We supply drive parts to a large maker of packaging machines, which reopens our price every year.
For its feed axes, some of them vertical, we need an AC servo motor with a built-in holding brake and absolute encoder.

1. Volume: 20,000 a year.
2. Rating: 1.8 kW; 11.5 N m at 1,500 rpm, 28.7 N m peak, 3,000 rpm top speed. The customer's amplifier gives 200 V three-phase, 16.7 A steady and 42 A peak.
3. Mounting face: 130 mm square, pilot 110 h7 and 6 mm high, four 9 mm holes on a 145 mm circle. M8 heads must fit behind the holes.
4. Shaft: 24 h6 over 40 mm, its end 58 mm ahead of the face, key 8 x 7 x 25, end tapped M5.
5. Shaft load: 980 N across at the end and 392 N along, either way, together. The bearings last 12,000 hours of this at 1,500 rpm.
6. Room: at most 230 mm behind the face. Motors stand side by side, so only the connections on top may leave the flange's square, up to 125 mm above the axis with caps on.
7. Mass: under 13 kg, for one fitter.
8. Brake: holds 17 N m without power, even with a tired lining, and lets the shaft rock by 1 degree at most. Its 24 V supply may drop by a tenth.
9. Encoder: 20 bits a turn, serial. It keeps count of turns on the cabinet's battery.
10. Surroundings: bolted to a metal plate in air up to 40 °C. IP67, except at the shaft, which faces a dry space.
11. Connections: sealed round receptacles, with four poles (size 18) for power, two for the brake and ten for the encoder. A fitter can change one without soldering.
12. Price: middle of the market. Bearings, seals and fasteners are catalogue sizes that several makers sell.
13. Shop: we machine, wind, press, paint and assemble. Suppliers cast, forge, mould plastics and rubber, extrude, sinter, bend sheet and tube, weld, and build electronics.

# The design

## What the ratings ask

The amplifier's currents fix the torque constant: 11.5 / 16.7 = 0.69 N m per ampere, and it must hold with hot magnets. The side load acts near the shaft's tip, 56 mm ahead of the mounting face. With bearing centres 6 and 159 mm behind the face, the front bearing carries 980 x 215 / 153 = 1,380 N and the rear one 400 N.

## Torque inside a 130 mm square

The body is 128 round, which leaves 124 for the stator. The rotor is 83.5 across its wrap, runs in a 0.5 gap and is 71 long. Rated torque then asks for a shear of 11.5 / (2π x 0.042² x 0.071) = 14.6 kPa at the gap, a moderate value for a motor cooled through its frame.

Coils that span a whole pole would reach over about 39 mm in the slots and cross each other at the ends, which costs length. I choose twelve slots and eight poles, with one coil round each 10.8 mm tooth. A one-piece core would have to be wound through slot mouths of less than 5 mm, and the winding needle would take copper's room. So the core is twelve separate teeth, wound in the open and then slid together. Each carries sixteen turns of 1.7 mm wire. Four coils in series make a phase, at 16.7 / 2.27 = 7.4 A/mm².

Twelve slots and eight poles cog 24 times a turn, every 15 degrees. The magnets therefore lie in two rings set 7.5 degrees apart, which cancels the main part. One rotor lamination does this: the rear half of the stack is turned over.

## A thin frame that keeps its grip

A cast frame 82 long with 1 degree of draft would gain 1.4 mm of wall at one end, where only 2 mm is available. An extrusion needs no draft, and its ribs come free. It is 6063, bored and shrunk over the stator 0.1 tight, which stretches the thin wall to about 0.1 / 124 x 70,000 = 56 MPa. Aluminium outgrows steel by 11 millionths per kelvin, so with the core 10 K hotter than the frame the grip lasts to about 100 °C. A pin of 2.5 x 6 keys the core beyond that; the shortest listed 3 mm pin is 8 long, and its notch would break into the hole for the insulator's peg. Peak torque puts 28.7 / 0.062 = 463 N on the pin, which presses on the frame's wall with some 95 MPa. The pin's notch lies behind the middle of the tooth, where the flux parts to both sides.

Long tie bolts would leave the stator loose until the last housing is on. Instead, four M5 x 20 screws hold each end. They sit 60 and 33 from the axis, like a pinwheel, in the room that the square leaves outside the round body and clear of the mounting screws.

## Brake ahead of the rear bearing

With the rear bearing between stator and brake, the encoder's disc would hang far behind its support. I put the brake first and let the bearing's boss reach into the magnet's bore. The disc is then 23 mm behind the bearing's centre. The price is that the bearing must pass through the brake: a 6004 is 42 outside and the splined disc 43.3 in its bore, so nothing larger fits.

## Bearings in aluminium housings

When the load pulls the shaft out, the wave spring's 150 N adds to it, and the front bearing carries 540 N along. The equivalent load is about 0.56 x 1,380 + 1.7 x 540 = 1,690 N. A 6206, rated 19.5 kN, lasts (19.5 / 1.69)³ = 1,530 million turns, or 17,000 hours. A 6205 would last about 7,000.

Both bearings sit in steel sleeves pressed into the castings, because a bare aluminium seat would open by some 0.045 mm round the front ring when hot. The front bearing is clamped and locates the shaft; the rear one floats. The C45 shaft sees its highest bending at the step behind the 24 mm end: 980 x 38 / 1,357 = 27 MPa. Tripled for sharp corners that is about 80 MPa, and C45 stands some 250 in rotating bending. Peak torque loads the output key's side to 47 MPa.

## Holding with a tired lining

Twelve springs of 66 N clamp a disc with two lined faces at 44.8 mean radius. With fresh friction of 0.45 that holds 792 x 2 x 0.0448 x 0.45 = 32 N m, and 20 N m at 0.28. The gap is only 0.2, so that a 10 W coil can open it. I estimate a pull of 1,320 N when hot on 21.6 V. The three spacers that set the gap are ground to suit each disc. The spline gives 0.5 degree of play, the spacers 0.2 and the key under 0.1.

The hub is only 15 long, and the 8 x 7 key that is usual on a 30 mm shaft is listed from 18 up. The hub therefore has a 6 x 6 x 14, whose side a fresh lining loads to 32 / 0.015 / (8 x 2.5) = 107 MPa.

## Reading the shaft

A glass disc centred to 0.005 mm, read at a radius of 18, still errs by 46 of the 20-bit steps. Two heads face each other across the disc, and this error cancels. A ring magnet and two magnetic latches count turns on the battery.

## Wires that unplug, joints that seal

Each receptacle comes with its leads and a keyed plug, and the leads are long enough to hold it aside while the plug is pulled. The earth lead ends in a screwed lug on bare metal. O-rings seal the frame's two joints, the encoder base and the brake receptacle. Flat nitrile gaskets seal cover, lid and the other two receptacles, and bonded washers the brake's three screws. Filled resin closes in the windings, carries their heat to the iron and keeps brake dust off.

## Processes for 20,000 a year

Front flange, rear bracket, encoder base, cover and lid are die-cast in A380, with draft, and stock only where they are machined. The motor takes 142 x 12 stator laminations, so these are stamped; so are the rotor's laminations and the brake's plates. The magnet body and the splined hub are pressed from powder and sintered, which gives the coil groove and the teeth without cutting. Insulators are moulded. Shaft, sleeves, spacers and encoder hub are turned. Flat gaskets are die-cut from sheet. Bearings, O-rings, screws and retaining rings are catalogue sizes. Magnets, brake coil, code disc and turn magnet are bought to our drawing.

## Building it and opening it again

The front flange takes its sleeve, bearing and retainer, then the rotor. The potted stator comes down over the rotor on guides and is screwed on. The bracket follows with its brake complete and held open by 24 V, so that the disc finds its spline. Wave spring, encoder base, code wheel, board and cover close the rear, and the power and brake receptacles go in last. Reaching the brake means taking the encoder off and setting its zero again.

## Check against the brief

- **Torque and speed:** to be tested. I estimate 0.70 N m per ampere hot, so 11.7 N m rated and, with the iron slightly saturated, 29.0 N m peak. That margin is only 1 to 2 %. If the test shows less, the stack must grow; 23 mm of length are free. Back EMF at 3,000 rpm is about 135 V, under the 200 V supply.
- **Mounting face and shaft:** met: 130 square, pilot 110 x 6, four holes of 9 on 145; shaft 24 over 40, end 58 ahead, key 8 x 7 x 25, M5. An M8 head of 13 mm clears the body by 2.
- **Bearing life:** met for fatigue by calculation, 17,000 hours against 12,000; the life of the grease at this heat is to be worked out from the makers' charts and tested.
- **Room:** met. 207 of 230 behind the face, 129.4 of 130 across the body, 112.3 of 125 above the axis with the cap on.
- **Mass:** met at 11 kg against 13, to be confirmed on a scale.
- **Brake torque:** met by calculation, 20 N m with a tired lining and 19 when wear has slackened the springs, against 17. **Rock:** met as drawn, about 0.8 degree; the tolerances of hub and disc may add only 0.07 mm to the spline's play.
- **Release on a low supply:** to be tested. I expect 0.13 to 0.17 s, so the amplifier should wait 0.2 s. The brake should still open until wear brings the gap to 0.35; after that it needs new spacers.
- **Encoder:** to be tested. The board's read heads, latches and chips aren't in the model yet.
- **40 °C:** to be tested. I expect the frame at about 85 °C and the encoder board a little above. Common industrial chips end at 85 °C, so the board needs parts listed for 105. A frame that hot burns a hand that touches it, so it carries a hot-surface sign on top, where neighbouring motors don't hide it, and our mounting instructions ask for a guard that lets the air through.
- **IP67:** to be tested, above all at the stator's pin, whose hole goes through the frame's wall under the label. If it leaks, the pin must be set in sealant. The shaft opening has no seal.
- **Connections:** met, with hand tools and no soldering. The brake's receptacle is changed together with its lid, because its plug does not pass the lid's M8 thread.
- **Catalogue parts:** met for bearings, O-rings and fasteners; missed for the four flat gaskets, which are cut to our own shapes from plain nitrile sheet. Before release the buyer must be asked whether the gaskets may stay, as any gasket cutter can make them. If not, their four joints have to be laid out anew for listed O-rings, which the model doesn't have.
- **Price:** not costed; it must be, at 20,000 a year, before release. Grinding spacers to each disc is the step I would attack first in a price round.

design.py (build123d, millimetres) builds the pieces and their assembly, and ends with product, the parts list, where each made piece names the folder of its shop programs. Its other words: bodies: what moves as one, the first standing still; joins: how the copies of a body hold; joints: a tree, each at 0 in the pose drawn; after: joints that move first; stops: copies that meet at the end of a range; springs: their two ends; cables: drawn only; order: each copy with the way it comes from, and how far; show: about six seconds of the product at work; stands: false if it is held, hung or bolted down; mounted: what a wall, door or bench holds; in_place: wound, tied or threaded where it sits; yearly: how many are made in a year; spec: the ratings, loads, sizes and flows of such a product; drives: what moves each axis; tools: tool points with their payload. Part 1 of 3:

FILE: design.py
"""AC servo motor, 1.8 kW, 130 mm flange, with holding brake and absolute encoder.

Motor frame: z runs back from the mounting face (a station), y is up, x is right as seen from behind.
"""
from functools import cache
from math import copysign, cos, dist, hypot, radians, sin, tan

from build123d import *


# ---- Stations behind the mounting face
SHAFT_END, FRAME_AT, BRACKET_AT, BASE_AT, REAR_END = -58, 18, 100, 171, 207
POWER_AT, LID_AT, SOCKET_AT = 117, 149, 195
GASKET_T, GASKET = 1, 0.8  # nitrile sheet, and what the screws squeeze it to
STOCK = 0.5  # left on castings where they are machined
BLEND = 0.8  # on the castings' edges and roots
EDGE_BREAK = 0.3  # on the cut edges of flange and bracket that a hand meets

# ---- Front flange: the standard 130 servo face, pilot 110 h7, four holes of 9 on a 145 circle
FLANGE, FLANGE_T, FLANGE_R = 130, 12, 22.5
PILOT_R, PILOT_H = 55, 6
MOUNT_PCD, MOUNT_D = 145, 9
NOTCH_W, NOTCH_DEPTH = 12, 7
MOUTH_R = 22.5
RECESS_R, RECESS_AT, WEB_AT, FRONT_HUB_R, GUTTER_R, GUTTER_AT = 50, 2, 6.5, 36.5, 53.5, 4
RECESS_IN = FRONT_HUB_R - 0.5
RETAINER, RETAINER_T, RETAINER_PINCH, RETAINER_BOSS_R, RETAINER_THREAD = (27.5, 41.5), 2.5, 0.1, 4.3, 8.5
FLANGE_RIBS, FLANGE_RIB_W, LUG_CORE, LUG_CORE_END, TIE_CORE = 8, 3, (32.5, 57), 14.5, (50.5, 35)

# ---- Frame
BODY_R = 64
FRAME_L = BRACKET_AT - FRAME_AT
RIB_IN, RIB_OUT, RIB_TOP = 27, 38.5, 64.5
GROOVES, GROOVE_W, SHALLOW_GROOVE = (30.4, 35.1), 2.7, 0.6
TIE, TIE_THREAD = (60, 33), 12
STATOR_R, STATOR_GRIP = 62, 0.1  # a shrink fit, on the diameter: tight to 100 C with the core 10 K over the frame
FRONT_REGISTER_R, REAR_REGISTER_R = 60.2, STATOR_R  # the front one ends in the stator's shoulder
SPIGOT_L, SPIGOT_PLAY, SPIGOT_WALL = 5, 0.02, 2.4
SEAL_GROOVE_DEPTH, SEAL_GROOVE_AT, SEAL_GROOVE_W = 1.2, 1.5, 2  # for an O-ring of 1.5
LABEL, LABEL_AT = (28, 35), 40
HOT_SIGN, HOT_SIGN_AT = (24, 20), 19
PIN_D, PIN_L, PIN_TOP, PIN_AT = 2.5, 6, BODY_R - 0.1, LABEL_AT + LABEL[1] / 2  # keys the stator, under the label

# ---- Rear bracket, from its front face
BARREL_L, FINNED_L, BRACKET_L = 35, 63, BASE_AT - BRACKET_AT
FINNED_R, HUB_R = 58.5, 42.6
LUG_L, TIE_LUG_L, SIDE_PAD = 3.5, 9, 47
FIN_FIRST, FIN_PITCH, FIN_COUNT, FIN_T, FIN_R = -36, 6, 11, 3.4, 63.3
FLUTE_R = 5.2  # room for each frame screw's washer and key
ARC_IN, ARC_OUT, ARC_H, ARC_SPAN, ARC_FIRST = 52, 57, 6, 24, 105
BOX_W, BOX_L, BOX_TOP, BOX_DRAFT = 45, 62, 72, 0.8
BOSS, BOSS_TOP = 34, 81.5
POWER_FLANGE, POWER_PITCH = 35, 27  # MIL-DTL-5015 size 18 flange
POWER_Z, LID_Z = POWER_AT - BRACKET_AT, LID_AT - BRACKET_AT
POWER_POCKET, SCREW_BOSS_R, WINDOW_END = 30.5, 2.8, 19.5
EARTH_PAD, EARTH_Z, EARTH_SPOT_D, EARTH_THREAD, EARTH_TURN = 64, 26, 10, 8, -45  # spot-faced, and masked from the paint
LID_POCKET, LID_FLOOR, BRAKE_WINDOW, BRAKE_PLUG_Z = (33, 19), 59, (9, 11), 46
WALL_CORE = (15, 36.5)
LID, LID_T, LID_PITCH, BRAKE_SOCKET_X = (45, 23), 2.5, (39, 17), 10
SOCKET_NECK, NECK_BOSS_R = (8, 0.75, 8), 6  # M8 x 0.75, 8 long
EAR_IN, EAR_OUT, EAR_TOP, EAR_SCREW = 13.5, 27.5, 44.5, (23.5, 40.7)
BRAKE_SCREW_R, BRAKE_SCREW_FIRST, SPOT_D, SPOT_DEPTH = 51.5, 45, 9, 2.5
BASE_SCREW_R, BASE_SCREW_FIRST, DOWEL = 31.5, 30, (-31.5, 0)

# ---- Encoder base and cover, each from its front face
BASE_L, BASE_R = 9, 42
BASE_FLOOR, BASE_IN, BASE_SPIGOT, BASE_HOLE_R = 3, 35.8, 4, 9
COVER_PILOT_R, COVER_PILOT_H = 37.2, 2.5
FACE_GROOVE, FACE_GROOVE_DEPTH = (37.4, 39.6), 1.15
POST_R, POST_FIRST, POST_TOP, EMITTER_R, EMITTER_BOSS_H = 26.5, 90, 14, 18, 4
BOARD_DOWEL_R, BOARD_DOWEL_FIRST, BOARD_DOWEL_D, BOARD_DOWEL_L, BOARD_DOWEL_DEPTH = 27, 120, 2.5, 6, 4
COVER_AT = BASE_AT + BASE_L + GASKET
COVER_L, COVER_R, COVER_FLANGE, COVER_WALL = REAR_END - COVER_AT, 39, 4, 2.5
PAD_X, PAD, PAD_TOP, SOCKET_PITCH, SOCKET_HOLE = -17.5, 23, 40, 18, 15
PAD_T, SOCKET_THREAD, BOX_THREAD, BASE_THREAD, POST_THREAD = 7.4, 4.5, 7.5, 8, 6
SOCKET_Z = SOCKET_AT - COVER_AT

# ---- Stator: 12 slots
SLOTS, SHEET, STACK_AT, STACK_L = 12, 0.5, 23.5, 71
LAYERS = round(STACK_L / SHEET)
BORE_R, TOOTH_W, TIP_W, TOOTH_FOOT, YOKE_AT, LOCK, LOCK_R = 42.25, 10.8, 18, 44.4, 54.3, (-0.6, 58.7), 1
NOTCH, PEG_AT, PEG_D, PEG_L = (PIN_D + 0.1, 4.2), 56, 1.6, 2  # for the frame's pin, and for the insulator's peg
LINER_T, LINER_LIP, LINER_GAP, OVERHANG = 0.25, 5.8, 0.05, 1.5
WIRE, ENAMELLED, WIRE_PITCH, ROWS, LAYS = 1.7, 1.8, 1.9, 5, 4  # the copper, and the wire over its coat
SADDLE_X, SADDLE_R, CHEEK_OUT = TOOTH_W / 2 + LINER_T, 2.2, YOKE_AT - LINER_T  # the wire is wound hard on the liner
SADDLE_H, CHEEK_IN = OVERHANG + SADDLE_R, CHEEK_OUT - ROWS * WIRE_PITCH
INNER_CHEEK, OUTER_CHEEK, CHEEK_H, CHEEK_X, BOARD_PEG_D = CHEEK_IN - 2, CHEEK_OUT + 1.25, 12, 11, 1.7
CROSSOVER = (0.2, 0.8)  # the share of a row that the wire moves on by in an end's two corners
LAST_ROWS = 2.2  # what the last layer's two turns take, with room to cross
LEAD_L, LEAD_JOG, JOG_ANGLE, JOG_R, INNER_JOG, OUTER_JOG = 14.2, 2, 30, 2.5, 0.8, 7
RING_BOARD, BOARD_T, LEAD_D, BOARD_PEG_HOLE = (31, 56), 1.6, 2, 2
RING_BOARD_AT = STACK_AT + STACK_L + CHEEK_H
POTTING_BORE_R, POTTING_R, POTTING_FRONT, POTTING_COVER = BORE_R + 0.1, 57.4, 15, 1.2
POTTING_END = RING_BOARD_AT + BOARD_T + POTTING_COVER
PHASE_PITCH, TERMINAL_Y, TERMINAL_D = 7.5, 36.5, 2.2  # inside the ring of the coils
TERMINALS = {phase: (k * PHASE_PITCH, TERMINAL_Y) for phase, k in zip("UVW", (1, 0, -1))}
PHASE_SOCKET, SOCKET_FOOT, PHASE_MOUTH, PHASE_PLUG, PHASE_PLUG_TOP = (24, 5.6), 6, 55, (22, 4, 16), 59

# ---- Rotor: 8 poles
POLES, CORE_R, MAGNET_T, MAGNET_EDGE, MAGNET_ARC, SKEW = 8, 36, 5.5, 2.5, 42, 7.5
MAGNET_RIB, TAB, CORE_KEYWAY = (1.7, 0.8), (4.95, 1.6), (5, 1.8)  # width and height or depth
WRAP_T, BALANCE_T, BALANCE_R, BALANCE_PCD, BALANCE_HOLES, BALANCE_D = 0.25, 3, 40, 60, 12, 5
SEAT_D, SEAT_GRIP, SEAT_RELIEF = 40, 0.04, (39.4, 1.6)  # knurled
OUTPUT_D, OUTPUT_L, NECK_D = 24, 40, 28  # 24 h6, with a DIN 6885 key and an M5 centre thread
KEY_W, KEY_H, KEYWAY_DEPTH, KEY_L, KEY_AT = 8, 7, 4, 25, -42.5
KEY_GRIP = 0.02  # N9
FRONT_BEARING, FRONT_BEARING_AT = (30, 62, 16), -2  # 6206
REAR_BEARING, REAR_BEARING_AT = (20, 42, 12), 153  # 6004: it passes through the brake
FRONT_SEAT_R, REAR_SEAT_R = FRONT_BEARING[1] / 2 + 0.005, REAR_BEARING[1] / 2 + 0.01  # H6, and G6 where it floats
FRONT_SLEEVE_R, FRONT_SLEEVE_GRIP, FRONT_SLEEVE_L = 32.5, 0.08, 15.7  # steel seats; the grip is on the diameter
REAR_SLEEVE_R, REAR_SLEEVE_GRIP, REAR_SLEEVE_L, REAR_SLEEVE_AT = 23, 0.06, 15, 152
CREEP_GROOVES, CREEP_GROOVE_W, CREEP_GROOVE_DEPTH = (4, 10), 1.3, 0.8  # for O-rings of 1, from the rear sleeve's front
RETAINER_AT = FRONT_BEARING_AT + FRONT_BEARING[2]
FRONT_HUB_END = RETAINER_AT - RETAINER_PINCH
JOURNAL_GRIP, SLIP = 0.01, 0.01  # k5 on the journals, h6 on the lengths that take a hub
SHAFT_RING = (28.6, 1.5, 1.6)  # DIN 471 30: groove, thickness, width
STUB_D, STUB_END, STUB_KEY, STUB_KEYWAY_DEPTH, STUB_KEY_AT = 12, 180, (3, 3, 6), 1.8, 175.5

# ---- Brake
BRAKE_R, BRAKE_FACE, BRAKE_L, BRAKE_BACK, BRAKE_BACK_R = 55, 130, 28, 2, 43.5  # the back is thicker behind the coil
BRAKE_SEAT_IN = 47  # the back slopes down to its seat, and leaves the bracket a wall at the screws' spot faces
BRAKE_GAP = 0.2  # the spacers are ground to suit each bonded disc
BRAKE_PILOT_R, SHOE_R, SHOE_L, BRAKE_BORE_R = BRAKE_R + 0.15, 24.5, 21.5, 27.5  # the inner pole is widened ahead of the bearing's boss
COIL_IN, COIL_OUT, COIL_DEPTH, COIL_SUNK, LEAD_SLOT_W = 34.5, 45.5, 23.5, 0.3, 6.4
COIL_SOCKET, COIL_MOUTH, COIL_PLUG, COIL_PLUG_TOP = (6, 8), 54, (4, 6.4, 11), 58
POLE_R, SPRINGS, POCKET_FIRST, POCKET_D, POCKET_DEPTH = 50.25, 12, 15, 7, 15
SPRING_D, SPRING_WIRE, SPRING_COILS, SPRING_FREE = 6.6, 1.1, 8, 21.1  # 66 N each
ARMATURE_T, PLATE_T, PLATE_R, PLATE_BORE_R, DISC_T, LINING_T, LINING_IN, DISC_R = 5.8, 3.9, 56, 26, 2, 1.2, 41.8, 47.8
SPACER_R, SPACER_FIRST, SPACER_D, SPACER_BORE, SPACER_PLAY = 51.5, 30, 6.5, 4.2, 0.2
TEETH, SPLINE_ROOT, SPLINE_TIP, SPLINE_PLAY = 18, 21.5, 24, 0.08
HUB_D, HUB_AT, HUB_L = 30, 114, 15
HUB_KEY, HUB_KEYWAY_DEPTH = (6, 6, 14), 3.5  # an 8 x 7 key is listed from 18 long
HUB_CHAMFER = 0.5  # in the bore's front mouth: it clears the corner of the shaft's shoulder
HUB_BORE_R, HUB_KEYWAY_W, HUB_KEYWAY_TO = HUB_D / 2 + 0.01, HUB_KEY[0] + 0.02, HUB_D / 2 + 2.8  # H7, with a DIN 6885 keyway
ARMATURE_AT = BRAKE_FACE - BRAKE_GAP - ARMATURE_T
DISC_AT = ARMATURE_AT - LINING_T - DISC_T
PLATE_AT = DISC_AT - LINING_T - PLATE_T
SPACER_L = BRAKE_FACE - PLATE_AT - PLATE_T
SPRING_L = POCKET_DEPTH + BRAKE_GAP
BRAKE_SEAT = BRAKE_FACE + BRAKE_L - BRACKET_AT

# ---- Encoder
CODE_HUB_R, CODE_HUB_BORE_L, CODE_FLANGE_R, CODE_FLANGE_T = 8, 8, 13, 2
CODE_SLOT_W, CODE_SLOT_END, CODE_FLAT, CODE_FLAT_L = STUB_KEY[0] + 0.02, 7, 7, 1.7  # for the shaft's key, and for the turn magnet
CODE_DISC_R, CODE_DISC_T, CODE_DISC_PLAY = 22, 1, 0.15  # play to centre the tracks
TURN_MAGNET_R, TURN_MAGNET_T, TURN_MAGNET_SEAT = 11, 3, 1.5  # at the latches it outweighs the brake's stray field
CODE_DISC_AT = STUB_END + CODE_FLANGE_T
CODE_HUB_L = CODE_HUB_BORE_L + CODE_FLANGE_T + CODE_DISC_T + TURN_MAGNET_SEAT
ENCODER_BOARD, ENCODER_BOARD_AT = (12.5, 31), BASE_AT + POST_TOP
HEADER, EMITTER_PADS, EMITTER_LEAD_D = (0, -24), ((27, 1), (27, -1)), 0.8
BOARD_DOWEL_HOLE = BOARD_DOWEL_D + 0.05
HEAD_TURNS = (0, 180)  # two read heads face each other, so that run-out cancels
HEADER_PINS, CORE_D = [(2 * k - 6, 0.55) for k in range(7)], 0.9  # JST PH, 2 mm pitch

# ---- Washers, and metric threads with their pitch and clearance hole
LOCK_WASHER_T, SPRING_WASHER_T, SEAL_WASHER_T, SERRATED_T, LUG_T = 1.6, 1, 1, 0.5, 0.8
THREAD = {2.5: (0.45, 2.9), 3: (0.5, 3.4), 4: (0.7, 4.5), 5: (0.8, 5.5)}

BASED, HUNG = (Align.CENTER, Align.CENTER, Align.MIN), (Align.CENTER, Align.CENTER, Align.MAX)
FORWARD, UP = Rot(180, 0, 0), Rot(-90, 0, 0)


def turned_by(point, angle):
    a = radians(angle)
    return point[0] * cos(a) - point[1] * sin(a), point[0] * sin(a) + point[1] * cos(a), *point[2:]


def around(point, count, first=0):
    return [turned_by(point, first + 360 * k / count) for k in range(count)]


def corners(x, y, width, length):
    return [(x + i * width / 2, y + j * length / 2) for i, j in ((-1, -1), (1, -1), (1, 1), (-1, 1))]


MOUNT_HOLES = around((MOUNT_PCD / 2, 0), 4, 45)
TIES, LUG_CORES = around(TIE, 4), around(LUG_CORE, 4)
EAR_SCREWS = around(EAR_SCREW, 4)
BRAKE_SCREWS = around((BRAKE_SCREW_R, 0), 3, BRAKE_SCREW_FIRST)
BASE_SCREWS = around((BASE_SCREW_R, 0), 3, BASE_SCREW_FIRST)
POSTS = around((POST_R, 0), 3, POST_FIRST)
BOARD_DOWELS = around((BOARD_DOWEL_R, 0), 2, BOARD_DOWEL_FIRST)
EMITTERS = [turned_by((EMITTER_R, 0), a) for a in HEAD_TURNS]
RETAINER_SCREWS = around((FRONT_HUB_R, 0), 4, 45)
SPACERS = around((SPACER_R, 0), 3, SPACER_FIRST)
POCKETS = around((POLE_R, 0), SPRINGS, POCKET_FIRST)
POWER_SCREWS = corners(0, POWER_Z, POWER_PITCH, POWER_PITCH)
LID_SCREWS = corners(0, LID_Z, *LID_PITCH)
SOCKET_SCREWS = corners(PAD_X, SOCKET_Z, SOCKET_PITCH, SOCKET_PITCH)


def outline(points, plane=Plane.XY):
    """A closed sketch through corners (x, y) or (x, y, radius)."""
    clockwise = sum(a[0] * b[1] - a[1] * b[0] for a, b in zip(points, [*points[1:], points[0]])) < 0
    with BuildSketch() as sketch:
        Polygon(*[p[:2] for p in points][::-1 if clockwise else 1], align=None)
        for radius in sorted({p[2] for p in points if len(p) == 3}):
            rounded = [p[:2] for p in points if p[2:] == (radius,)]
            fillet([v for v in sketch.vertices() if any(dist((v.X, v.Y), p) < 1e-6 for p in rounded)], radius)
    return plane * sketch.sketch


def section(*points):
    """A section (r, z) to revolve about z."""
    return outline(points, Plane.XZ)


def level(y, x=0, z=0):
    """A plane at height y that looks up."""
    return Plane((x, y, z), x_dir=(1, 0, 0), z_dir=(0, 1, 0))


def drill_depth(size, depth):
    return depth + 2 * THREAD[size][0]


@cache
def tapped(size, depth):
    """What drill and tap take out of a blind hole, down from z = 0."""
    core, floor = (size - THREAD[size][0]) / 2, drill_depth(size, depth)
    with BuildPart() as hole:
        revolve(section((0, 0), (size / 2, 0), (size / 2, -depth), (core, -depth), (core, -floor),
                        (0, -floor - core * tan(radians(20)))), Axis.Z)
    return hole.part


def annulus(inner, outer, z=0):
    with BuildSketch(Plane.XY.offset(z)) as sketch:
        Circle(outer)
        Circle(inner, mode=Mode.SUBTRACT)
    return sketch.sketch


def lugs(sides, z):
    """Lugs in line with the frame's ribs: side 1 takes the screws, side -1 is plain."""
    with BuildSketch(Plane.XY.offset(z)) as sketch:
        for side in sides:
            with PolarLocations(0, 4):
                add(outline([(48, side * RIB_IN), (RIB_TOP + 0.2, side * RIB_IN, 0.8),
                             (RIB_TOP + 0.2, side * RIB_OUT, 0.8), (48, side * RIB_OUT)]))
    return sketch.sketch


def eared(radius, z=0, grow=0.0):
    """The round outline with four ears that hub, base, gasket and cover share."""
    with BuildSketch(Plane.XY.offset(z)) as sketch:
        Circle(radius + grow)
        with PolarLocations(0, 4):
            add(outline([(EAR_IN - 8 - grow, EAR_TOP - 6), (EAR_IN - grow, EAR_TOP + grow, 2),
                         (EAR_OUT + grow, EAR_TOP + grow, 3), (EAR_OUT + grow, 28)]))
    return sketch.sketch


def rounded(sketch, height, taper):
    """A pad with draft, and a radius round its top."""
    with BuildPart() as pad:
        extrude(sketch, amount=height, dir=(0, 0, 1), taper=taper)
        fillet(pad.edges().group_by(Axis.Z)[-1], 0.5)
    return pad.part


def roots(builder, above, below=REAR_END):
    """The edges along which the last feature meets the rest, between two heights."""
    return [edge for edge in builder.edges(Select.NEW) if above < edge.center().Z < below]


def face_at(part, z):
    """The largest flat face at a height."""
    return part.faces().filter_by(Plane.XY).filter_by_position(Axis.Z, z - 0.01, z + 0.01).sort_by(SortBy.AREA)[-1]


def spigot_cut(register_r, face, way):
    """What the lathe takes from a frame joint: the face, and the spigot with its groove and lead-in."""
    r, root = register_r - SPIGOT_PLAY, register_r - SEAL_GROOVE_DEPTH
    steps = [(85, 0), (r, 0), (r, SEAL_GROOVE_AT), (root, SEAL_GROOVE_AT), (root, SEAL_GROOVE_AT + SEAL_GROOVE_W),
             (r, SEAL_GROOVE_AT + SEAL_GROOVE_W), (r, SPIGOT_L - 0.5), (r - 0.5, SPIGOT_L), (50, SPIGOT_L), (50, SPIGOT_L + 2), (85, SPIGOT_L + 2)]
    return section(*[(r, face + way * z) for r, z in steps])


# ======== Housings

def flange_casting():
    seat_r, front, room_r = FRONT_SLEEVE_R - STOCK, -PILOT_H - STOCK, FRONT_REGISTER_R - SPIGOT_WALL
    face, end, hub_end = FRAME_AT + STOCK, FRAME_AT + SPIGOT_L + STOCK, FRONT_HUB_END + STOCK
    with BuildPart() as casting:
        with BuildSketch(Plane.XY.offset(FLANGE_T)):
            RectangleRounded(FLANGE, FLANGE, FLANGE_R)
        extrude(amount=-FLANGE_T - STOCK, taper=1)
        revolve(section((0, front), (PILOT_R + 0.3, front), (PILOT_R + 0.6, 0), (BODY_R + 0.1, FLANGE_T - 1),
                        (BODY_R - 0.1, face), (FRONT_REGISTER_R + 0.6, face), (FRONT_REGISTER_R + 0.4, end), (0, end)), Axis.Z)
        fillet(roots(casting, FLANGE_T - 1), BLEND)
        extrude(lugs((1, -1), FLANGE_T), amount=face - FLANGE_T, dir=(0, 0, 1), taper=1.5)
        # Room for the coil ends, the cored bearing bore, and bosses for the retainer's screws
        revolve(section((0, front), (MOUTH_R - 0.6, front), (MOUTH_R - 0.3, FRONT_BEARING_AT + STOCK),
                        (seat_r - 0.3, FRONT_BEARING_AT + STOCK), (seat_r + 0.1, hub_end),
                        (FRONT_HUB_R - 0.3, hub_end), (FRONT_HUB_R, WEB_AT, 1.5), (GUTTER_R - 1.5, WEB_AT, 1.5),
                        (GUTTER_R, GUTTER_AT, 1.5), (room_r - 0.6, GUTTER_AT, 1.5), (room_r, end), (0, end)), Axis.Z, mode=Mode.SUBTRACT)
        with Locations(*[(x, y, WEB_AT) for x, y in RETAINER_SCREWS]):
            Cone(RETAINER_BOSS_R, RETAINER_BOSS_R - 0.25, hub_end - WEB_AT, align=BASED)
        # Ribbed recess inside the pilot
        revolve(section((RECESS_IN, front), (RECESS_R, front), (RECESS_R - 0.5, RECESS_AT, 1.5),
                        (FRONT_HUB_R, RECESS_AT, 1.5)), Axis.Z, mode=Mode.SUBTRACT)
        with BuildSketch(Plane.XY.offset(RECESS_AT + 1)):
            with PolarLocations((RECESS_R + FRONT_HUB_R) / 2, FLANGE_RIBS):
                Rectangle(RECESS_R - FRONT_HUB_R + 3, FLANGE_RIB_W + 0.5)
        extrude(amount=-6, taper=3)
        # The corners and the lugs are cored out from the mounting face
        with BuildSketch(Plane.XY.offset(-STOCK)):
            with PolarLocations(0, 4):
                add(outline([(17, 58, 1), (37.5, 49, 6), (50.5, 32.5, 1), (53, 41.5, 1), (44.5, 44.5, 5), (44.5, 62, 2), (17, 62, 1)]))
                add(outline([(58, 17, 1), (62, 17, 1), (62, 24.5, 1), (55.5, 24.5, 1)]))
                add(outline([(56, 41.5, 1), (62, 41.5, 1), (61.5, 47.5, 1), (56, 45, 1)]))
        extrude(amount=NOTCH_DEPTH + STOCK, taper=2.5, mode=Mode.SUBTRACT)
        with Locations(*[(x, y, NOTCH_DEPTH) for x, y in LUG_CORES]):
            Cone(3.6, 3.2, LUG_CORE_END - NOTCH_DEPTH, align=BASED, mode=Mode.SUBTRACT)
        with PolarLocations(0, 4):
            with Locations((*TIE_CORE, -STOCK)):
                Cone(2, 1.5, FLANGE_T, align=BASED, mode=Mode.SUBTRACT)
        # Open counterbores for the frame screws
        with BuildSketch(Plane.XY.offset(-STOCK)):
            with PolarLocations(0, 4):
                with Locations((TIE[0] + 5, TIE[1])):
                    SlotCenterToCenter(10, NOTCH_W)
        extrude(amount=NOTCH_DEPTH + STOCK, taper=2, mode=Mode.SUBTRACT)
        with Locations(*[(x, y, -STOCK) for x, y in MOUNT_HOLES]):
            Cone(MOUNT_D / 2 - 0.3, MOUNT_D / 2 - 0.8, FLANGE_T + STOCK, align=BASED, mode=Mode.SUBTRACT)
        with Locations(*[(x, y, NOTCH_DEPTH) for x, y in TIES]):
            Cone(2, 2.5, face - NOTCH_DEPTH, align=BASED, mode=Mode.SUBTRACT)
    return casting.part


def make_front_flange():
    bore_r = FRONT_SLEEVE_R - FRONT_SLEEVE_GRIP / 2
    with BuildPart() as flange:
        add(flange_casting())
        revolve(section((0, -8), (90, -8), (90, 0), (PILOT_R, 0), (PILOT_R, 0.5 - PILOT_H), (PILOT_R - 0.5, -PILOT_H),
                        (MOUTH_R + 0.5, -PILOT_H), (MOUTH_R, 0.5 - PILOT_H), (MOUTH_R, FRONT_BEARING_AT),
                        (bore_r, FRONT_BEARING_AT), (bore_r, FRONT_HUB_END - 0.4), (bore_r + 0.4, FRONT_HUB_END),
                        (45, FRONT_HUB_END), (45, FRAME_AT), (0, FRAME_AT)), Axis.Z, mode=Mode.SUBTRACT)
        revolve(spigot_cut(FRONT_REGISTER_R, FRAME_AT, 1), Axis.Z, mode=Mode.SUBTRACT)
        with Locations(*MOUNT_HOLES):
            Hole(MOUNT_D / 2)
        with Locations(*TIES):
            Hole(THREAD[5][1] / 2)
        with Locations(*[(x, y, FRONT_HUB_END) for x, y in RETAINER_SCREWS]):
            add(tapped(4, RETAINER_THREAD), mode=Mode.SUBTRACT)
        # The rims of the pilot's recess are broken, as are the mounting face's edges and the back of each mounting hole
        revolve(section((RECESS_IN - EDGE_BREAK, -PILOT_H), (RECESS_R + EDGE_BREAK, -PILOT_H), (RECESS_R - 1, 1 + EDGE_BREAK - PILOT_H),
                        (RECESS_IN + 1, 1 + EDGE_BREAK - PILOT_H)), Axis.Z, mode=Mode.SUBTRACT)
        chamfer([edge for edge in face_at(flange, 0).edges() if edge.center().length > PILOT_R + 1], EDGE_BREAK)
        with Locations(*[(x, y, FLANGE_T) for x, y in MOUNT_HOLES]):
            CounterSinkHole(MOUNT_D / 2, MOUNT_D / 2 + EDGE_BREAK, FLANGE_T, 90)
    return flange.part


def sleeve_section(bore_r, outer_r, length):
    """A bearing's steel seat. Its rim has a lead-in at one end, and its bore at the other."""
    return [(bore_r, 0), (outer_r - 0.4, 0), (outer_r, 0.8), (outer_r, length), (bore_r + 0.5, length), (bore_r, length - 0.8)]


def make_front_sleeve():
    with BuildPart() as sleeve:
        revolve(section(*sleeve_section(FRONT_SEAT_R, FRONT_SLEEVE_R, FRONT_SLEEVE_L)), Axis.Z)
    return sleeve.part


def make_rear_sleeve():
    """Two O-rings in its bore keep the floating ring from creeping round."""
    with BuildPart() as sleeve:
        revolve(section(*sleeve_section(REAR_SEAT_R, REAR_SLEEVE_R, REAR_SLEEVE_L)), Axis.Z)
        for z in CREEP_GROOVES:
            extrude(annulus(REAR_SEAT_R - 1, REAR_SEAT_R + CREEP_GROOVE_DEPTH, REAR_SLEEVE_L - z - CREEP_GROOVE_W / 2), amount=CREEP_GROOVE_W,
                    mode=Mode.SUBTRACT)
    return sleeve.part


def make_retainer():
    """It clamps the front bearing's outer ring on the flange's lip."""
    with BuildPart() as retainer:
        extrude(annulus(*RETAINER), amount=RETAINER_T)
        with Locations(*RETAINER_SCREWS):
            Hole(THREAD[4][1] / 2)
    return retainer.part


def frame_profile():
    """The extrusion, with stock in its bore."""
    with BuildSketch() as profile:
        with PolarLocations(0, 4):
            for side in (1, -1):
                add(outline([(48, side * RIB_IN), (RIB_TOP, side * RIB_IN, 0.5), (RIB_TOP, side * RIB_OUT, 0.5), (48, side * RIB_OUT)]))
            for offset in GROOVES:
                with Locations((RIB_TOP - SHALLOW_GROOVE + 2, offset)):
                    RectangleRounded(4, GROOVE_W, 0.5, mode=Mode.SUBTRACT)
                with Locations(((BODY_R ** 2 - (offset - GROOVE_W / 2) ** 2) ** 0.5 + 10, -offset)):
                    RectangleRounded(20, GROOVE_W, 1, mode=Mode.SUBTRACT)
        Circle(BODY_R)
        Circle(FRONT_REGISTER_R - STOCK, mode=Mode.SUBTRACT)
    return profile.sketch


def frame_bore():
    """From the rear: lead-in, register, the stator's seat, its shoulder, and the front register."""
    seat_r, shoulder, register_at = STATOR_R - STATOR_GRIP / 2, STACK_AT - FRAME_AT, FRAME_L - SPIGOT_L - 0.2
    return [(REAR_REGISTER_R + 0.5, FRAME_L), (REAR_REGISTER_R, FRAME_L - 1), (REAR_REGISTER_R, register_at), (seat_r, register_at - 0.3),
            (seat_r, shoulder), (FRONT_REGISTER_R, shoulder), (FRONT_REGISTER_R, 1), (FRONT_REGISTER_R + 0.5, 0)]


def make_frame():
    with BuildPart() as frame:
        extrude(frame_profile(), amount=FRAME_L)
        revolve(section((0, FRAME_L), *frame_bore(), (0, 0)), Axis.Z, mode=Mode.SUBTRACT)
        with Locations(*[Pos(x, y, FRAME_L) for x, y in TIES], *[Pos(x, y) * FORWARD for x, y in TIES]):
            add(tapped(5, TIE_THREAD), mode=Mode.SUBTRACT)
        with Locations(level(BODY_R, z=PIN_AT - FRAME_AT)):
            Hole(PIN_D / 2, PIN_L)
    return frame.part


def bracket_room():
    """The inside of the rear bracket as cast: room for the brake, round the rear bearing's boss"""
    front, rear, seat, room_r = -SPIGOT_L - STOCK, BRACKET_L + STOCK, BRAKE_SEAT - STOCK, REAR_REGISTER_R - SPIGOT_WALL
    boss_at, shoulder, back = REAR_SLEEVE_AT - BRACKET_AT, REAR_SLEEVE_AT + REAR_SLEEVE_L - BRACKET_AT, BRAKE_SEAT + BRAKE_BACK + 0.3
    with BuildPart() as room:
        revolve(section((0, front), (room_r, front), (BRAKE_R + 2.7, BARREL_L - 7, 2), (BRAKE_R + 0.9, BARREL_L - 4, 2),
                        (BRAKE_R + 0.3, seat - 5), (BRAKE_R - 0.3, seat - 4), (BRAKE_R - 0.5, seat), (BRAKE_SEAT_IN + 1.5, seat),
                        (BRAKE_BACK_R + 0.2, back, 0.6), (39.5, back, 1), (39, BRACKET_L - 4, 1.5), (BRAKE_BORE_R - 0.2, BRACKET_L - 4, 1.5),
                        (BRAKE_BORE_R - 0.7, boss_at, 0.6), (REAR_SLEEVE_R - 0.3, boss_at), (REAR_SLEEVE_R - 0.7, shoulder - STOCK),
                        (REAR_SEAT_R - 0.4, shoulder - STOCK), (REAR_SEAT_R - 0.6, rear), (0, rear)), Axis.Z)
        # Bosses for the encoder base's screws and dowel run into the bearing's boss
        with BuildSketch(Plane.XY.offset(back + 8.2)):
            for place in [*BASE_SCREWS, DOWEL]:
                SlotCenterPoint(Vector(place) * 0.95, place, 7.6)
        extrude(amount=-8, taper=3, mode=Mode.SUBTRACT)
    return room.part


def opening(size, pitch):
    """A pocket's mouth, with a boss left in each corner for a screw."""
    (x, y), (u, v) = [s / 2 for s in size], [p / 2 - SCREW_BOSS_R for p in pitch]
    quarter = [(x, v, 1.5), (u, v, 2), (u, y, 1.5)]
    return outline([(i * a, j * b, r) for i, j in ((1, 1), (-1, 1), (-1, -1), (1, -1)) for a, b, r in quarter[::i * j]])


def bracket_pockets():
    """The two wiring pockets, with their ways into the motor"""
    with BuildPart() as pockets:
        extrude(level(BOSS_TOP, z=POWER_Z) * opening((POWER_POCKET, POWER_POCKET), (POWER_PITCH, POWER_PITCH)), amount=50 - BOSS_TOP, taper=1.7)
        extrude(outline([(-6.5, WINDOW_END + 1), (6.5, WINDOW_END + 1), (6.5, BARREL_L), (-6.5, BARREL_L)], Plane.XZ.offset(-50)),
                amount=EARTH_PAD + STOCK - 50, dir=(0, 1, 0), taper=4, mode=Mode.SUBTRACT)
        with BuildSketch(level(BOX_TOP, z=LID_Z)):
            RectangleRounded(*LID_POCKET, 2)
        extrude(amount=LID_FLOOR - BOX_TOP, taper=2.7)
        with BuildSketch(level(LID_FLOOR, z=BRAKE_PLUG_Z)):
            RectangleRounded(*BRAKE_WINDOW, 1.5)
        extrude(amount=50 - LID_FLOOR, taper=4)
        # The wall between them is cored out at both ends
        with BuildSketch(level(BOX_TOP, z=WALL_CORE[1])):
            with GridLocations(2 * WALL_CORE[0], 0, 2, 1):
                RectangleRounded(12, 2.8, 1)
        extrude(amount=LID_FLOOR + 1.5 - BOX_TOP, taper=2.5)
    return pockets.part


@cache
def arc_pad():
    with BuildPart() as pad:
        revolve(section((ARC_IN, 0), (ARC_OUT, 0), (ARC_OUT - 0.4, ARC_H, 0.8), (ARC_IN + 0.4, ARC_H, 0.8)), Axis.Z)
        extrude(outline([(0, 0), turned_by((FLANGE, 0), -ARC_SPAN / 2), turned_by((FLANGE, 0), ARC_SPAN / 2)]), amount=ARC_H + 1, taper=4,
                mode=Mode.INTERSECT)
    return pad.part


def fins():
    """Set off to one side, so that a key reaches each frame screw; the terminal box takes the place of nine."""
    offsets = [FIN_FIRST + k * FIN_PITCH for k in range(FIN_COUNT)]
    with BuildPart() as row:
        with BuildSketch(Plane.XY.offset(BARREL_L - 2)):
            with Locations(*[(54, o) for o in offsets]):
                Rectangle(24, FIN_T)
        extrude(amount=FINNED_L - BARREL_L + 2, taper=0.9)
        revolve(section((FINNED_R - 2, BARREL_L - 2), (FIN_R, BARREL_L - 2), (FIN_R - 0.5, FINNED_L - 0.3, 1.5),
                        (FINNED_R - 2, FINNED_L - 0.3)), Axis.Z, mode=Mode.INTERSECT)
        fillet([edge for edge in row.edges() if edge.length > 10 and hypot(edge.center().X, edge.center().Y) > FIN_R - 1], 0.6)
    return [Rot(0, 0, 90 * side) * fin for side in range(4) for fin in row.solids() if side != 1 or abs(fin.center().Y) > BOX_W / 2 + FIN_T]


def side_pads(z):
    with BuildSketch(Plane.XY.offset(z)) as pads:
        with PolarLocations(RIB_TOP - 4, 3, start_angle=180, angular_range=270):
            RectangleRounded(8.4, SIDE_PAD, 0.8)
    return pads.sketch


def bracket_casting():
    front, rear, half = -SPIGOT_L - STOCK, BRACKET_L + STOCK, BOX_W / 2
    with BuildPart() as casting:
        revolve(section((0, front), (REAR_REGISTER_R + 0.4, front), (REAR_REGISTER_R + 0.6, -STOCK), (BODY_R + 0.1, -STOCK),
                        (BODY_R - 0.3, BARREL_L, 1), (FINNED_R + 0.4, BARREL_L, 1), (FINNED_R, FINNED_L, 1),
                        (HUB_R + 0.3, FINNED_L, 1), (HUB_R, rear), (0, rear)), Axis.Z)
        # Terminal box and power boss
        extrude(outline([(-half - BOX_DRAFT, -STOCK), (half + BOX_DRAFT, -STOCK), (half, BOX_L, 2.5), (-half, BOX_L, 2.5)], Plane.XZ.offset(-50)),
                amount=BOX_TOP - 50, dir=(0, 1, 0))
        fillet(roots(casting, 0), BLEND)
        with BuildSketch(level(BOX_TOP, z=POWER_Z + 0.3)):
            RectangleRounded(BOSS + 0.6, BOSS + 0.4, 3)
        extrude(amount=BOSS_TOP - BOX_TOP, taper=1.6)
        fillet(casting.faces().filter_by(Axis.Y).sort_by(Axis.Y)[-2].inner_wires()[0].edges(), 0.5)
        for side, length in ((1, TIE_LUG_L), (-1, LUG_L)):
            add(rounded(lugs((side,), -STOCK), length + STOCK, 1.5))
            fillet(roots(casting, 0), BLEND)
        add(rounded(side_pads(-STOCK), LUG_L + STOCK, 2))
        with Locations(*[(x, y, TIE_LUG_L) for x, y in TIES]):
            Cone(FLUTE_R, FLUTE_R + 0.4, BARREL_L - TIE_LUG_L + 1, align=BASED, mode=Mode.SUBTRACT)
        extrude(eared(HUB_R - 1, FINNED_L, 0.25), amount=rear - FINNED_L, taper=1.6)
        with Locations((0, 0, FINNED_L)):
            with PolarLocations(0, 3, start_angle=ARC_FIRST):
                add(arc_pad())
        # The ears are cored out under the encoder base
        with BuildSketch(Plane.XY.offset(rear)):
            with PolarLocations(0, 4):
                add(outline([(13, 40.6, 1), (25.3, 34, 1), (25.3, 42.3, 1), (14.5, 42.3, 0.6)]))
        extrude(amount=-6, taper=4, mode=Mode.SUBTRACT)
        with Locations(*[(x, y, -STOCK) for x, y in TIES]):
            Cone(2.1, 2.5, TIE_LUG_L + STOCK, align=BASED, mode=Mode.SUBTRACT)
        add([bracket_room(), bracket_pockets()], mode=Mode.SUBTRACT)
        add(fins())
    return casting.part


def make_rear_bracket():
    bore_r, boss_at = REAR_SLEEVE_R - REAR_SLEEVE_GRIP / 2, REAR_SLEEVE_AT - BRACKET_AT
    with BuildPart() as bracket:
        add(bracket_casting())
        revolve(spigot_cut(REAR_REGISTER_R, 0, -1), Axis.Z, mode=Mode.SUBTRACT)
        # The brake's pilot and seat
        revolve(section((46, BRAKE_SEAT - 7), (BRAKE_PILOT_R, BRAKE_SEAT - 7), (BRAKE_PILOT_R, BRAKE_SEAT), (46, BRAKE_SEAT)),
                Axis.Z, mode=Mode.SUBTRACT)
        # The sleeve's seat and shoulder, and the encoder base's register
        revolve(section((0, boss_at), (bore_r + 0.4, boss_at), (bore_r, boss_at + 0.4), (bore_r, boss_at + REAR_SLEEVE_L),
                        (REAR_SEAT_R, boss_at + REAR_SLEEVE_L), (REAR_SEAT_R, BRACKET_L - 0.5), (REAR_SEAT_R + 0.5, BRACKET_L), (56, BRACKET_L),
                        (56, BRACKET_L + 2), (0, BRACKET_L + 2)), Axis.Z, mode=Mode.SUBTRACT)
        with Locations(*[(x, y, TIE_LUG_L) for x, y in TIES]):
            Hole(THREAD[5][1] / 2, TIE_LUG_L)
        with Locations(*[(x, y, FINNED_L) for x, y in BRAKE_SCREWS]):
            CounterBoreHole(THREAD[4][1] / 2, SPOT_D / 2, SPOT_DEPTH, 7)
        with Locations(*[(x, y, BRACKET_L) for x, y in BASE_SCREWS]):
            add(tapped(3, BASE_THREAD), mode=Mode.SUBTRACT)
        with Locations((*DOWEL, BRACKET_L)):
            Hole(1.5, 12)
        with Locations(*[level(BOSS_TOP, x, z) for x, z in POWER_SCREWS], *[level(BOX_TOP, x, z) for x, z in LID_SCREWS]):
            add(tapped(3, BOX_THREAD), mode=Mode.SUBTRACT)
        with Locations(level(EARTH_PAD, z=EARTH_Z)):
            Cylinder(EARTH_SPOT_D / 2, 2 * STOCK, align=BASED, mode=Mode.SUBTRACT)
            Cylinder(2, EARTH_THREAD, align=HUNG, mode=Mode.SUBTRACT)
        chamfer(face_at(bracket, BRACKET_L).outer_wire().edges(), EDGE_BREAK)
    return bracket.part


def base_casting():
    spigot_r, top = REAR_BEARING[1] / 2, BASE_L + COVER_PILOT_H
    groove_in, groove_out = FACE_GROOVE
    with BuildPart() as casting:
        extrude(eared(BASE_R, -STOCK, 0.15), amount=BASE_L + 2 * STOCK, taper=1.5)
        revolve(section((0, -BASE_SPIGOT - STOCK), (spigot_r + 0.35, -BASE_SPIGOT - STOCK), (spigot_r + 0.55, 0),
                        (COVER_PILOT_R + 0.5, BASE_L), (COVER_PILOT_R + 0.35, top), (0, top)), Axis.Z)
        revolve(section((0, -BASE_SPIGOT - STOCK), (spigot_r - 3.7, -BASE_SPIGOT - STOCK), (spigot_r - 4, 0, 1), (BASE_HOLE_R, 0),
                        (BASE_HOLE_R + 0.2, BASE_FLOOR), (BASE_IN - 0.4, BASE_FLOOR, 0.8), (BASE_IN + 0.1, top), (0, top)),
                Axis.Z, mode=Mode.SUBTRACT)
        revolve(section((groove_in - 0.1, -STOCK), (groove_out + 0.1, -STOCK), (groove_out, FACE_GROOVE_DEPTH),
                        (groove_in, FACE_GROOVE_DEPTH)), Axis.Z, mode=Mode.SUBTRACT)
        # The ears are cored out under the gasket
        with BuildSketch(Plane.XY.offset(BASE_L + STOCK)):
            with PolarLocations(0, 4):
                SlotArc(Edge.make_circle(BASE_R + 0.2, start_angle=57, end_angle=70), 3.2)
        extrude(amount=-6, taper=4, mode=Mode.SUBTRACT)
        # Posts for the board and its dowels, and bosses for the emitters
        with Locations(*[(x, y, BASE_FLOOR) for x, y in POSTS + BOARD_DOWELS]):
            Cone(3.4, 3, POST_TOP + STOCK - BASE_FLOOR, align=BASED)
        with Locations(*[(x, y, BASE_FLOOR) for x, y in EMITTERS]):
            Cone(4.8, 4.6, EMITTER_BOSS_H, align=BASED)
    return casting.part


BASE_SPIGOT_R = REAR_SEAT_R - SPIGOT_PLAY


def make_encoder_base():
    spigot_r, pilot_r, top = BASE_SPIGOT_R, COVER_PILOT_R - 0.1, BASE_L + COVER_PILOT_H
    with BuildPart() as base:
        add(base_casting())
        split(bisect_by=Plane.XY.offset(POST_TOP), keep=Keep.BOTTOM)
        revolve(section((0, -6), (56, -6), (56, 0), (spigot_r, 0), (spigot_r, 0.5 - BASE_SPIGOT), (spigot_r - 0.5, -BASE_SPIGOT),
                        (0, -BASE_SPIGOT)), Axis.Z, mode=Mode.SUBTRACT)
        revolve(section((56, BASE_L), (pilot_r, BASE_L), (pilot_r, top - 0.5), (pilot_r - 0.5, top), (56, top)), Axis.Z, mode=Mode.SUBTRACT)
        with Locations(*[(x, y, BASE_FLOOR) for x, y in BASE_SCREWS]):
            Hole(THREAD[3][1] / 2, BASE_FLOOR)
        with Locations((*DOWEL, BASE_FLOOR)):
            Hole(1.55, BASE_FLOOR)
        with Locations(*EAR_SCREWS):
            Hole(1.5)
        with Locations(*[(x, y, POST_TOP) for x, y in POSTS]):
            add(tapped(2.5, POST_THREAD), mode=Mode.SUBTRACT)
        with Locations(*[(x, y, POST_TOP) for x, y in BOARD_DOWELS]):
            Hole(BOARD_DOWEL_D / 2, BOARD_DOWEL_DEPTH + 1)
        with Locations(*[(x, y, BASE_FLOOR + EMITTER_BOSS_H) for x, y in EMITTERS]):
            Hole(3, 3)
    return base.part


def cover_room():
    """The inside of the cover, with a flat under the receptacle's screws"""
    depth = COVER_L - COVER_WALL
    with BuildPart() as room:
        revolve(section((0, 0), (COVER_PILOT_R + 0.5, 0), (COVER_PILOT_R, 0.5), (COVER_PILOT_R - 0.8, depth, 1.5), (0, depth)), Axis.Z)
        extrude(outline([(-24, PAD_TOP - PAD_T), (-4, PAD_TOP - PAD_T, 1), (1, PAD_TOP), (-24, PAD_TOP)], Plane.XY.offset(depth)),
                amount=depth - COVER_PILOT_H + GASKET - 0.5, dir=(0, 0, -1), taper=1.5, mode=Mode.SUBTRACT)
    return room.part


def cover_opening():
    with BuildPart() as opening:
        with BuildSketch(level(PAD_TOP, PAD_X, SOCKET_Z)):
            Circle(SOCKET_HOLE / 2)
        extrude(amount=-16, taper=2.5)
    return opening.part


def cover_casting():
    left, right = PAD_X - PAD / 2, PAD_X + PAD / 2
    with BuildPart() as casting:
        revolve(section((0, 0), (COVER_R + 0.3, 0), (COVER_R - 0.3, COVER_L, 1.5), (0, COVER_L)), Axis.Z)
        extrude(outline([(left - 0.4, 20), (right + 0.4, 20), (right + 0.4, PAD_TOP + 1), (left - 0.4, PAD_TOP + 1)]), amount=COVER_L, taper=1)
        fillet(roots(casting, 1, COVER_L - 2), BLEND)
        add(rounded(eared(BASE_R), COVER_FLANGE, 2))
        extrude(outline([(left - 1, PAD_TOP), (right + 0.6, PAD_TOP), (right + 1.5, PAD_TOP + 4), (left - 1, PAD_TOP + 4)]),
                amount=COVER_L, mode=Mode.SUBTRACT)
        add(cover_room(), mode=Mode.SUBTRACT)
        add(cover_opening(), mode=Mode.SUBTRACT)
    return casting.part


def make_encoder_cover():
    with BuildPart() as cover:
        add(cover_casting())
        with Locations(*EAR_SCREWS):
            Hole(THREAD[3][1] / 2)
        with Locations(*[level(PAD_TOP, x, z) for x, z in SOCKET_SCREWS]):
            add(tapped(3, SOCKET_THREAD), mode=Mode.SUBTRACT)
    return cover.part


def lid_casting():
    boss_h = SOCKET_NECK[2] - LID_T
    with BuildPart() as casting:
        with BuildSketch():
            RectangleRounded(*LID, 2.5)
        extrude(amount=LID_T, taper=3)
        with GridLocations(*LID_PITCH, 2, 2):
            Cone(1.7, 1.9, LID_T, align=BASED, mode=Mode.SUBTRACT)
        # A boss underneath gives the receptacle's neck its full thread
        with Locations((BRAKE_SOCKET_X, 0)):
            Cone(NECK_BOSS_R - 0.25, NECK_BOSS_R, boss_h, align=HUNG)
            Cone(3.2, 3, boss_h, align=HUNG, mode=Mode.SUBTRACT)
            Cone(3, 3.2, LID_T, align=BASED, mode=Mode.SUBTRACT)
    return casting.part


def make_brake_lid():
    with BuildPart() as lid:
        add(lid_casting())
        with Locations((BRAKE_SOCKET_X, 0)):
            Hole(SOCKET_NECK[0] / 2)
    return lid.part


def make_cover_gasket():
    with BuildPart() as gasket:
        extrude(eared(BASE_R), amount=GASKET_T)
        Hole(COVER_PILOT_R + 0.1)
        with Locations(*EAR_SCREWS):
            Hole(THREAD[3][1] / 2)
    return gasket.part


def flat_gasket(size, pitch, mouth, mouth_r):
    with BuildPart() as gasket:
        with BuildSketch():
            RectangleRounded(*size, 2.5)
            RectangleRounded(*mouth, mouth_r, mode=Mode.SUBTRACT)
            with GridLocations(*pitch, 2, 2):
                Circle(1.6, mode=Mode.SUBTRACT)
        extrude(amount=GASKET_T)
    return gasket.part


def make_power_gasket():
    return flat_gasket((BOSS, BOSS), (POWER_PITCH, POWER_PITCH), (28, 28), 11)


def make_lid_gasket():
    return flat_gasket(LID, LID_PITCH, LID_POCKET, 2)


def make_socket_gasket():
    return flat_gasket((PAD, PAD), (SOCKET_PITCH, SOCKET_PITCH), (SOCKET_HOLE, SOCKET_HOLE), 6)


# ======== Stator. Each pole is drawn with its tooth along y.

HALF_SLOT = 180 / SLOTS
TIP_ROOT, TIP_END = Vector(TOOTH_W / 2, TOOTH_FOOT), Vector(TIP_W / 2, BORE_R + 0.3)


def both_sides(side):
    return side + [(-x, *rest) for x, *rest in reversed(side)]


def slot_centre(y, off=0.0):
    """The x of the slot's centre line at a height, or of a line that lies off it toward the tooth."""
    return y * tan(radians(HALF_SLOT)) - off / cos(radians(HALF_SLOT))

def make_stator_lamination():
    side = [(TIP_END.X, 40), (TIP_END.X, TIP_END.Y, 0.3), (TIP_ROOT.X, TIP_ROOT.Y, 0.5), (TOOTH_W / 2, YOKE_AT, 0.5),
            (slot_centre(YOKE_AT), YOKE_AT), (slot_centre(65), 65)]
    with BuildPart() as lamination:
        with BuildSketch():
            add(outline(both_sides(side)))
            add(annulus(BORE_R, STATOR_R), mode=Mode.INTERSECT)
            # A rib on one end of the yoke slides into an undercut groove in the neighbour
            with Locations(turned_by(LOCK, HALF_SLOT)):
                Circle(LOCK_R)
            with Locations(turned_by(LOCK, -HALF_SLOT)):
                Circle(LOCK_R + 0.03, mode=Mode.SUBTRACT)
            with Locations((0, STATOR_R)):
                RectangleRounded(NOTCH[0], 2 * NOTCH[1], 0.3, mode=Mode.SUBTRACT)
            with Locations((0, PEG_AT)):
                Circle(PEG_D / 2, mode=Mode.SUBTRACT)
        extrude(amount=SHEET)
    return lamination.part


def liner_line(inset=0.0):
    """The liner's face toward the iron, or a line inset from it: lip on the tooth's tip, tooth, yoke, and flap along the slot's centre."""
    slope = (TIP_END - TIP_ROOT).normalized()
    lip = TIP_ROOT + slope * LINER_LIP + Vector(-slope.Y, slope.X) * inset
    x, y = TOOTH_W / 2 + inset, YOKE_AT - inset
    flap_end = turned_by((-LINER_GAP - inset, BORE_R + 1), -HALF_SLOT)
    return [(lip.X, lip.Y), (x, lip.Y + (x - lip.X) * slope.Y / slope.X), (x, y), (slot_centre(y, LINER_GAP + inset), y), flap_end]


def make_slot_liner():
    """It closes round its half of the slot: the flap is folded down once the coil is wound, and parts it from the next phase."""
    faces = [[p if k in (0, 4) else (*p, 2 * LINER_T - inset) for k, p in enumerate(liner_line(inset))] for inset in (0, LINER_T)]
    with BuildPart() as liner:
        extrude(outline(faces[0] + faces[1][::-1], Plane.XY.offset(-OVERHANG)), amount=STACK_L + 2 * OVERHANG, dir=(0, 0, 1))
    return liner.part


def make_insulator():
    foot = [(TIP_ROOT.X + 1, INNER_CHEEK), (TIP_ROOT.X, TIP_ROOT.Y - 0.6), (TIP_ROOT.X, YOKE_AT), (CHEEK_X, YOKE_AT), (CHEEK_X, OUTER_CHEEK),
            (PEG_D, PEG_AT + 0.9)]
    saddle = [(SADDLE_X, OVERHANG), (SADDLE_X - 0.03, SADDLE_H, SADDLE_R - 0.05)]
    with BuildPart() as insulator:
        # The foot lies between the liners' ends, and its peg enters the stack
        extrude(outline(both_sides(foot)), amount=OVERHANG)
        with Locations((0, PEG_AT)):
            Cylinder(PEG_D / 2 - 0.05, PEG_L, align=HUNG)
        extrude(outline(both_sides(saddle), Plane.XZ.offset(0.5 - CHEEK_IN)), amount=CHEEK_OUT - CHEEK_IN + 1, dir=(0, 1, 0))
        # The inner cheek stops short on one side, where the coil's first lead passes, and its peg locates the board
        for left, right, y0, y1 in ((-CHEEK_X, CHEEK_X, CHEEK_OUT, OUTER_CHEEK), (-TIP_END.X, SADDLE_X, INNER_CHEEK, CHEEK_IN)):
            extrude(outline([(left, y0), (right, y0), (right, y1), (left, y1)], Plane.XY.offset(OVERHANG)), amount=CHEEK_H - OVERHANG, taper=0.6)
        with Locations((*BOARD_PEG, CHEEK_H)):
            Cone(BOARD_PEG_D / 2, BOARD_PEG_D / 2 - 0.1, BOARD_T, align=BASED)
    return insulator.part


def built(count):
    """The middle of the wire that lies on so many others."""
    return (count + 0.5) * WIRE_PITCH


def coil_corners():
    """Sixteen turns in four layers, from the inner lead to the outer one, as corners (x, y, z, radius, traverse).
    The wire comes to a corner at y, and moves on by the traverse as it bends round it.
    The fourth layer has two turns only, next to the yoke, where the slot is wide."""
    outward, inward, top, second = range(ROWS), range(ROWS - 1, -1, -1), ROWS - 1, ROWS - LAST_ROWS
    runs = [(side, 0, row) for row in outward for side in (1, -1)]
    runs += [(side, 1, row) for row in inward for side in (-1, 1)][1:]
    runs += [(side, 2, row) for row in outward for side in (1, -1)][1:]
    runs += [(1, 3, top), (-1, 3, second), (1, 3, second), (-1, 3, top)]
    turns = []
    for run, following in zip(runs, runs[1:]):
        # The last turn crosses over the one before it, with tighter corners
        over = following == runs[-1]
        rise, y, step = SADDLE_H + built(following[1] + over), CHEEK_IN + built(run[2]), (following[2] - run[2]) * WIRE_PITCH
        for (side, layer, _), share in zip((run, following), CROSSOVER):
            turns.append((side * (SADDLE_X + built(layer)), y, -rise if run[0] > 0 else STACK_L + rise, SADDLE_R + built(layer - 2 * over), share * step))
            y += share * step
    return turns


JOG_RISE = LEAD_JOG / tan(radians(JOG_ANGLE))
INNER_LEAD, OUTER_LEAD = [(x, y + traverse - LEAD_JOG) for x, y, *_, traverse in (coil_corners()[0], coil_corners()[-1])]
BOARD_PEG = (0, (INNER_CHEEK + CHEEK_IN) / 2)
STARTS, FINISHES, BOARD_PEGS = around(INNER_LEAD, SLOTS), around(OUTER_LEAD, SLOTS), around(BOARD_PEG, SLOTS)
POLE_TURNS = [360 * k / SLOTS for k in range(SLOTS)]
POLE_ENDS, POLE_SIDES = (Pos(0, 0, STACK_L), Rot(0, 180, 0)), (Pos(0, 0, 0), Pos(0, 0, STACK_L) * Rot(0, 180, 0))


def coil_path():
    """The wire's way as corners (x, y, z, radius). Each lead steps toward the bore."""
    def lead_out(x, y, jog_at):
        return [(x, y + LEAD_JOG, STACK_L + jog_at, JOG_R), (x, y, STACK_L + jog_at + JOG_RISE, JOG_R), (x, y, STACK_L + LEAD_L, 0)]

    path = lead_out(*INNER_LEAD, INNER_JOG)[::-1]
    for k, (x, y, z, radius, traverse) in enumerate(coil_corners()):
        if traverse:
            # A quarter turn of a helix, as two bends between two slight kinks
            u, w, back = copysign(radius, x), copysign(radius, z), 1 - tan(radians(22.5))
            turn = [(x, z - w, 1), (x, z - w * back, radius - 0.2), (x - u * back, z, radius - 0.2), (x - u, z, 1)][::-1 if k % 2 else 1]
            path += [(px, y + share * traverse, pz, r) for (px, pz, r), share in zip(turn, (0, 0.25, 0.75, 1))]
        else:
            path.append((x, y, z, radius))
    return path + lead_out(*OUTER_LEAD, OUTER_JOG)


def make_coil():
    path = coil_path()
    with BuildPart() as coil:
        with BuildLine() as wire:
            FilletPolyline(*[p[:3] for p in path], radius=[p[3] for p in path[1:-1]])
        with BuildSketch(Plane(path[0][:3])):
            Circle(ENAMELLED / 2)
        sweep(path=wire.line)
    return coil.part


def make_connection_board():
    with BuildPart() as board:
        extrude(annulus(*RING_BOARD), amount=BOARD_T)
        with Locations(*STARTS, *FINISHES):
            Hole(LEAD_D / 2)
        with Locations(*TERMINALS.values()):
            Hole(TERMINAL_D / 2)
        with Locations(*BOARD_PEGS):
            Hole(BOARD_PEG_HOLE / 2)
    return board.part


def coil_room():
    """The room that a coil takes with its cheeks and leads."""
    with BuildPart() as room:
        for layers, front, rows in ((LAYS - 1, LAYS - 1, ROWS), (LAYS, LAYS + 1, LAST_ROWS)):
            x, r = SADDLE_X + layers * WIRE_PITCH, SADDLE_R + layers * WIRE_PITCH - 0.4
            side = [(x, -SADDLE_H - front * WIRE_PITCH, r - 2 * (front - layers) * WIRE_PITCH), (x, STACK_L + SADDLE_H + layers * WIRE_PITCH, r)]
            extrude(outline(both_sides(side), Plane.XZ.offset(-CHEEK_OUT)), amount=rows * WIRE_PITCH, dir=(0, -1, 0))
        for z, length in ((-OVERHANG, -CHEEK_H - BOARD_T + OVERHANG), (STACK_L + OVERHANG, CHEEK_H - OVERHANG)):
            for x, y0, y1 in ((CHEEK_X, CHEEK_OUT, OUTER_CHEEK), (TIP_END.X, INNER_CHEEK, CHEEK_IN)):
                extrude(outline(both_sides([(x, y0), (x, y1)]), Plane.XY.offset(z)), amount=length, dir=(0, 0, 1))
        with BuildSketch(Plane.XY.offset(STACK_L + INNER_JOG - 0.5)):
            with Locations(*[(x, y + LEAD_JOG / 2) for x, y in (INNER_LEAD, OUTER_LEAD)]):
                Rectangle(WIRE_PITCH, WIRE_PITCH + LEAD_JOG)
        extrude(amount=CHEEK_H - INNER_JOG + 0.5)
    return room.part
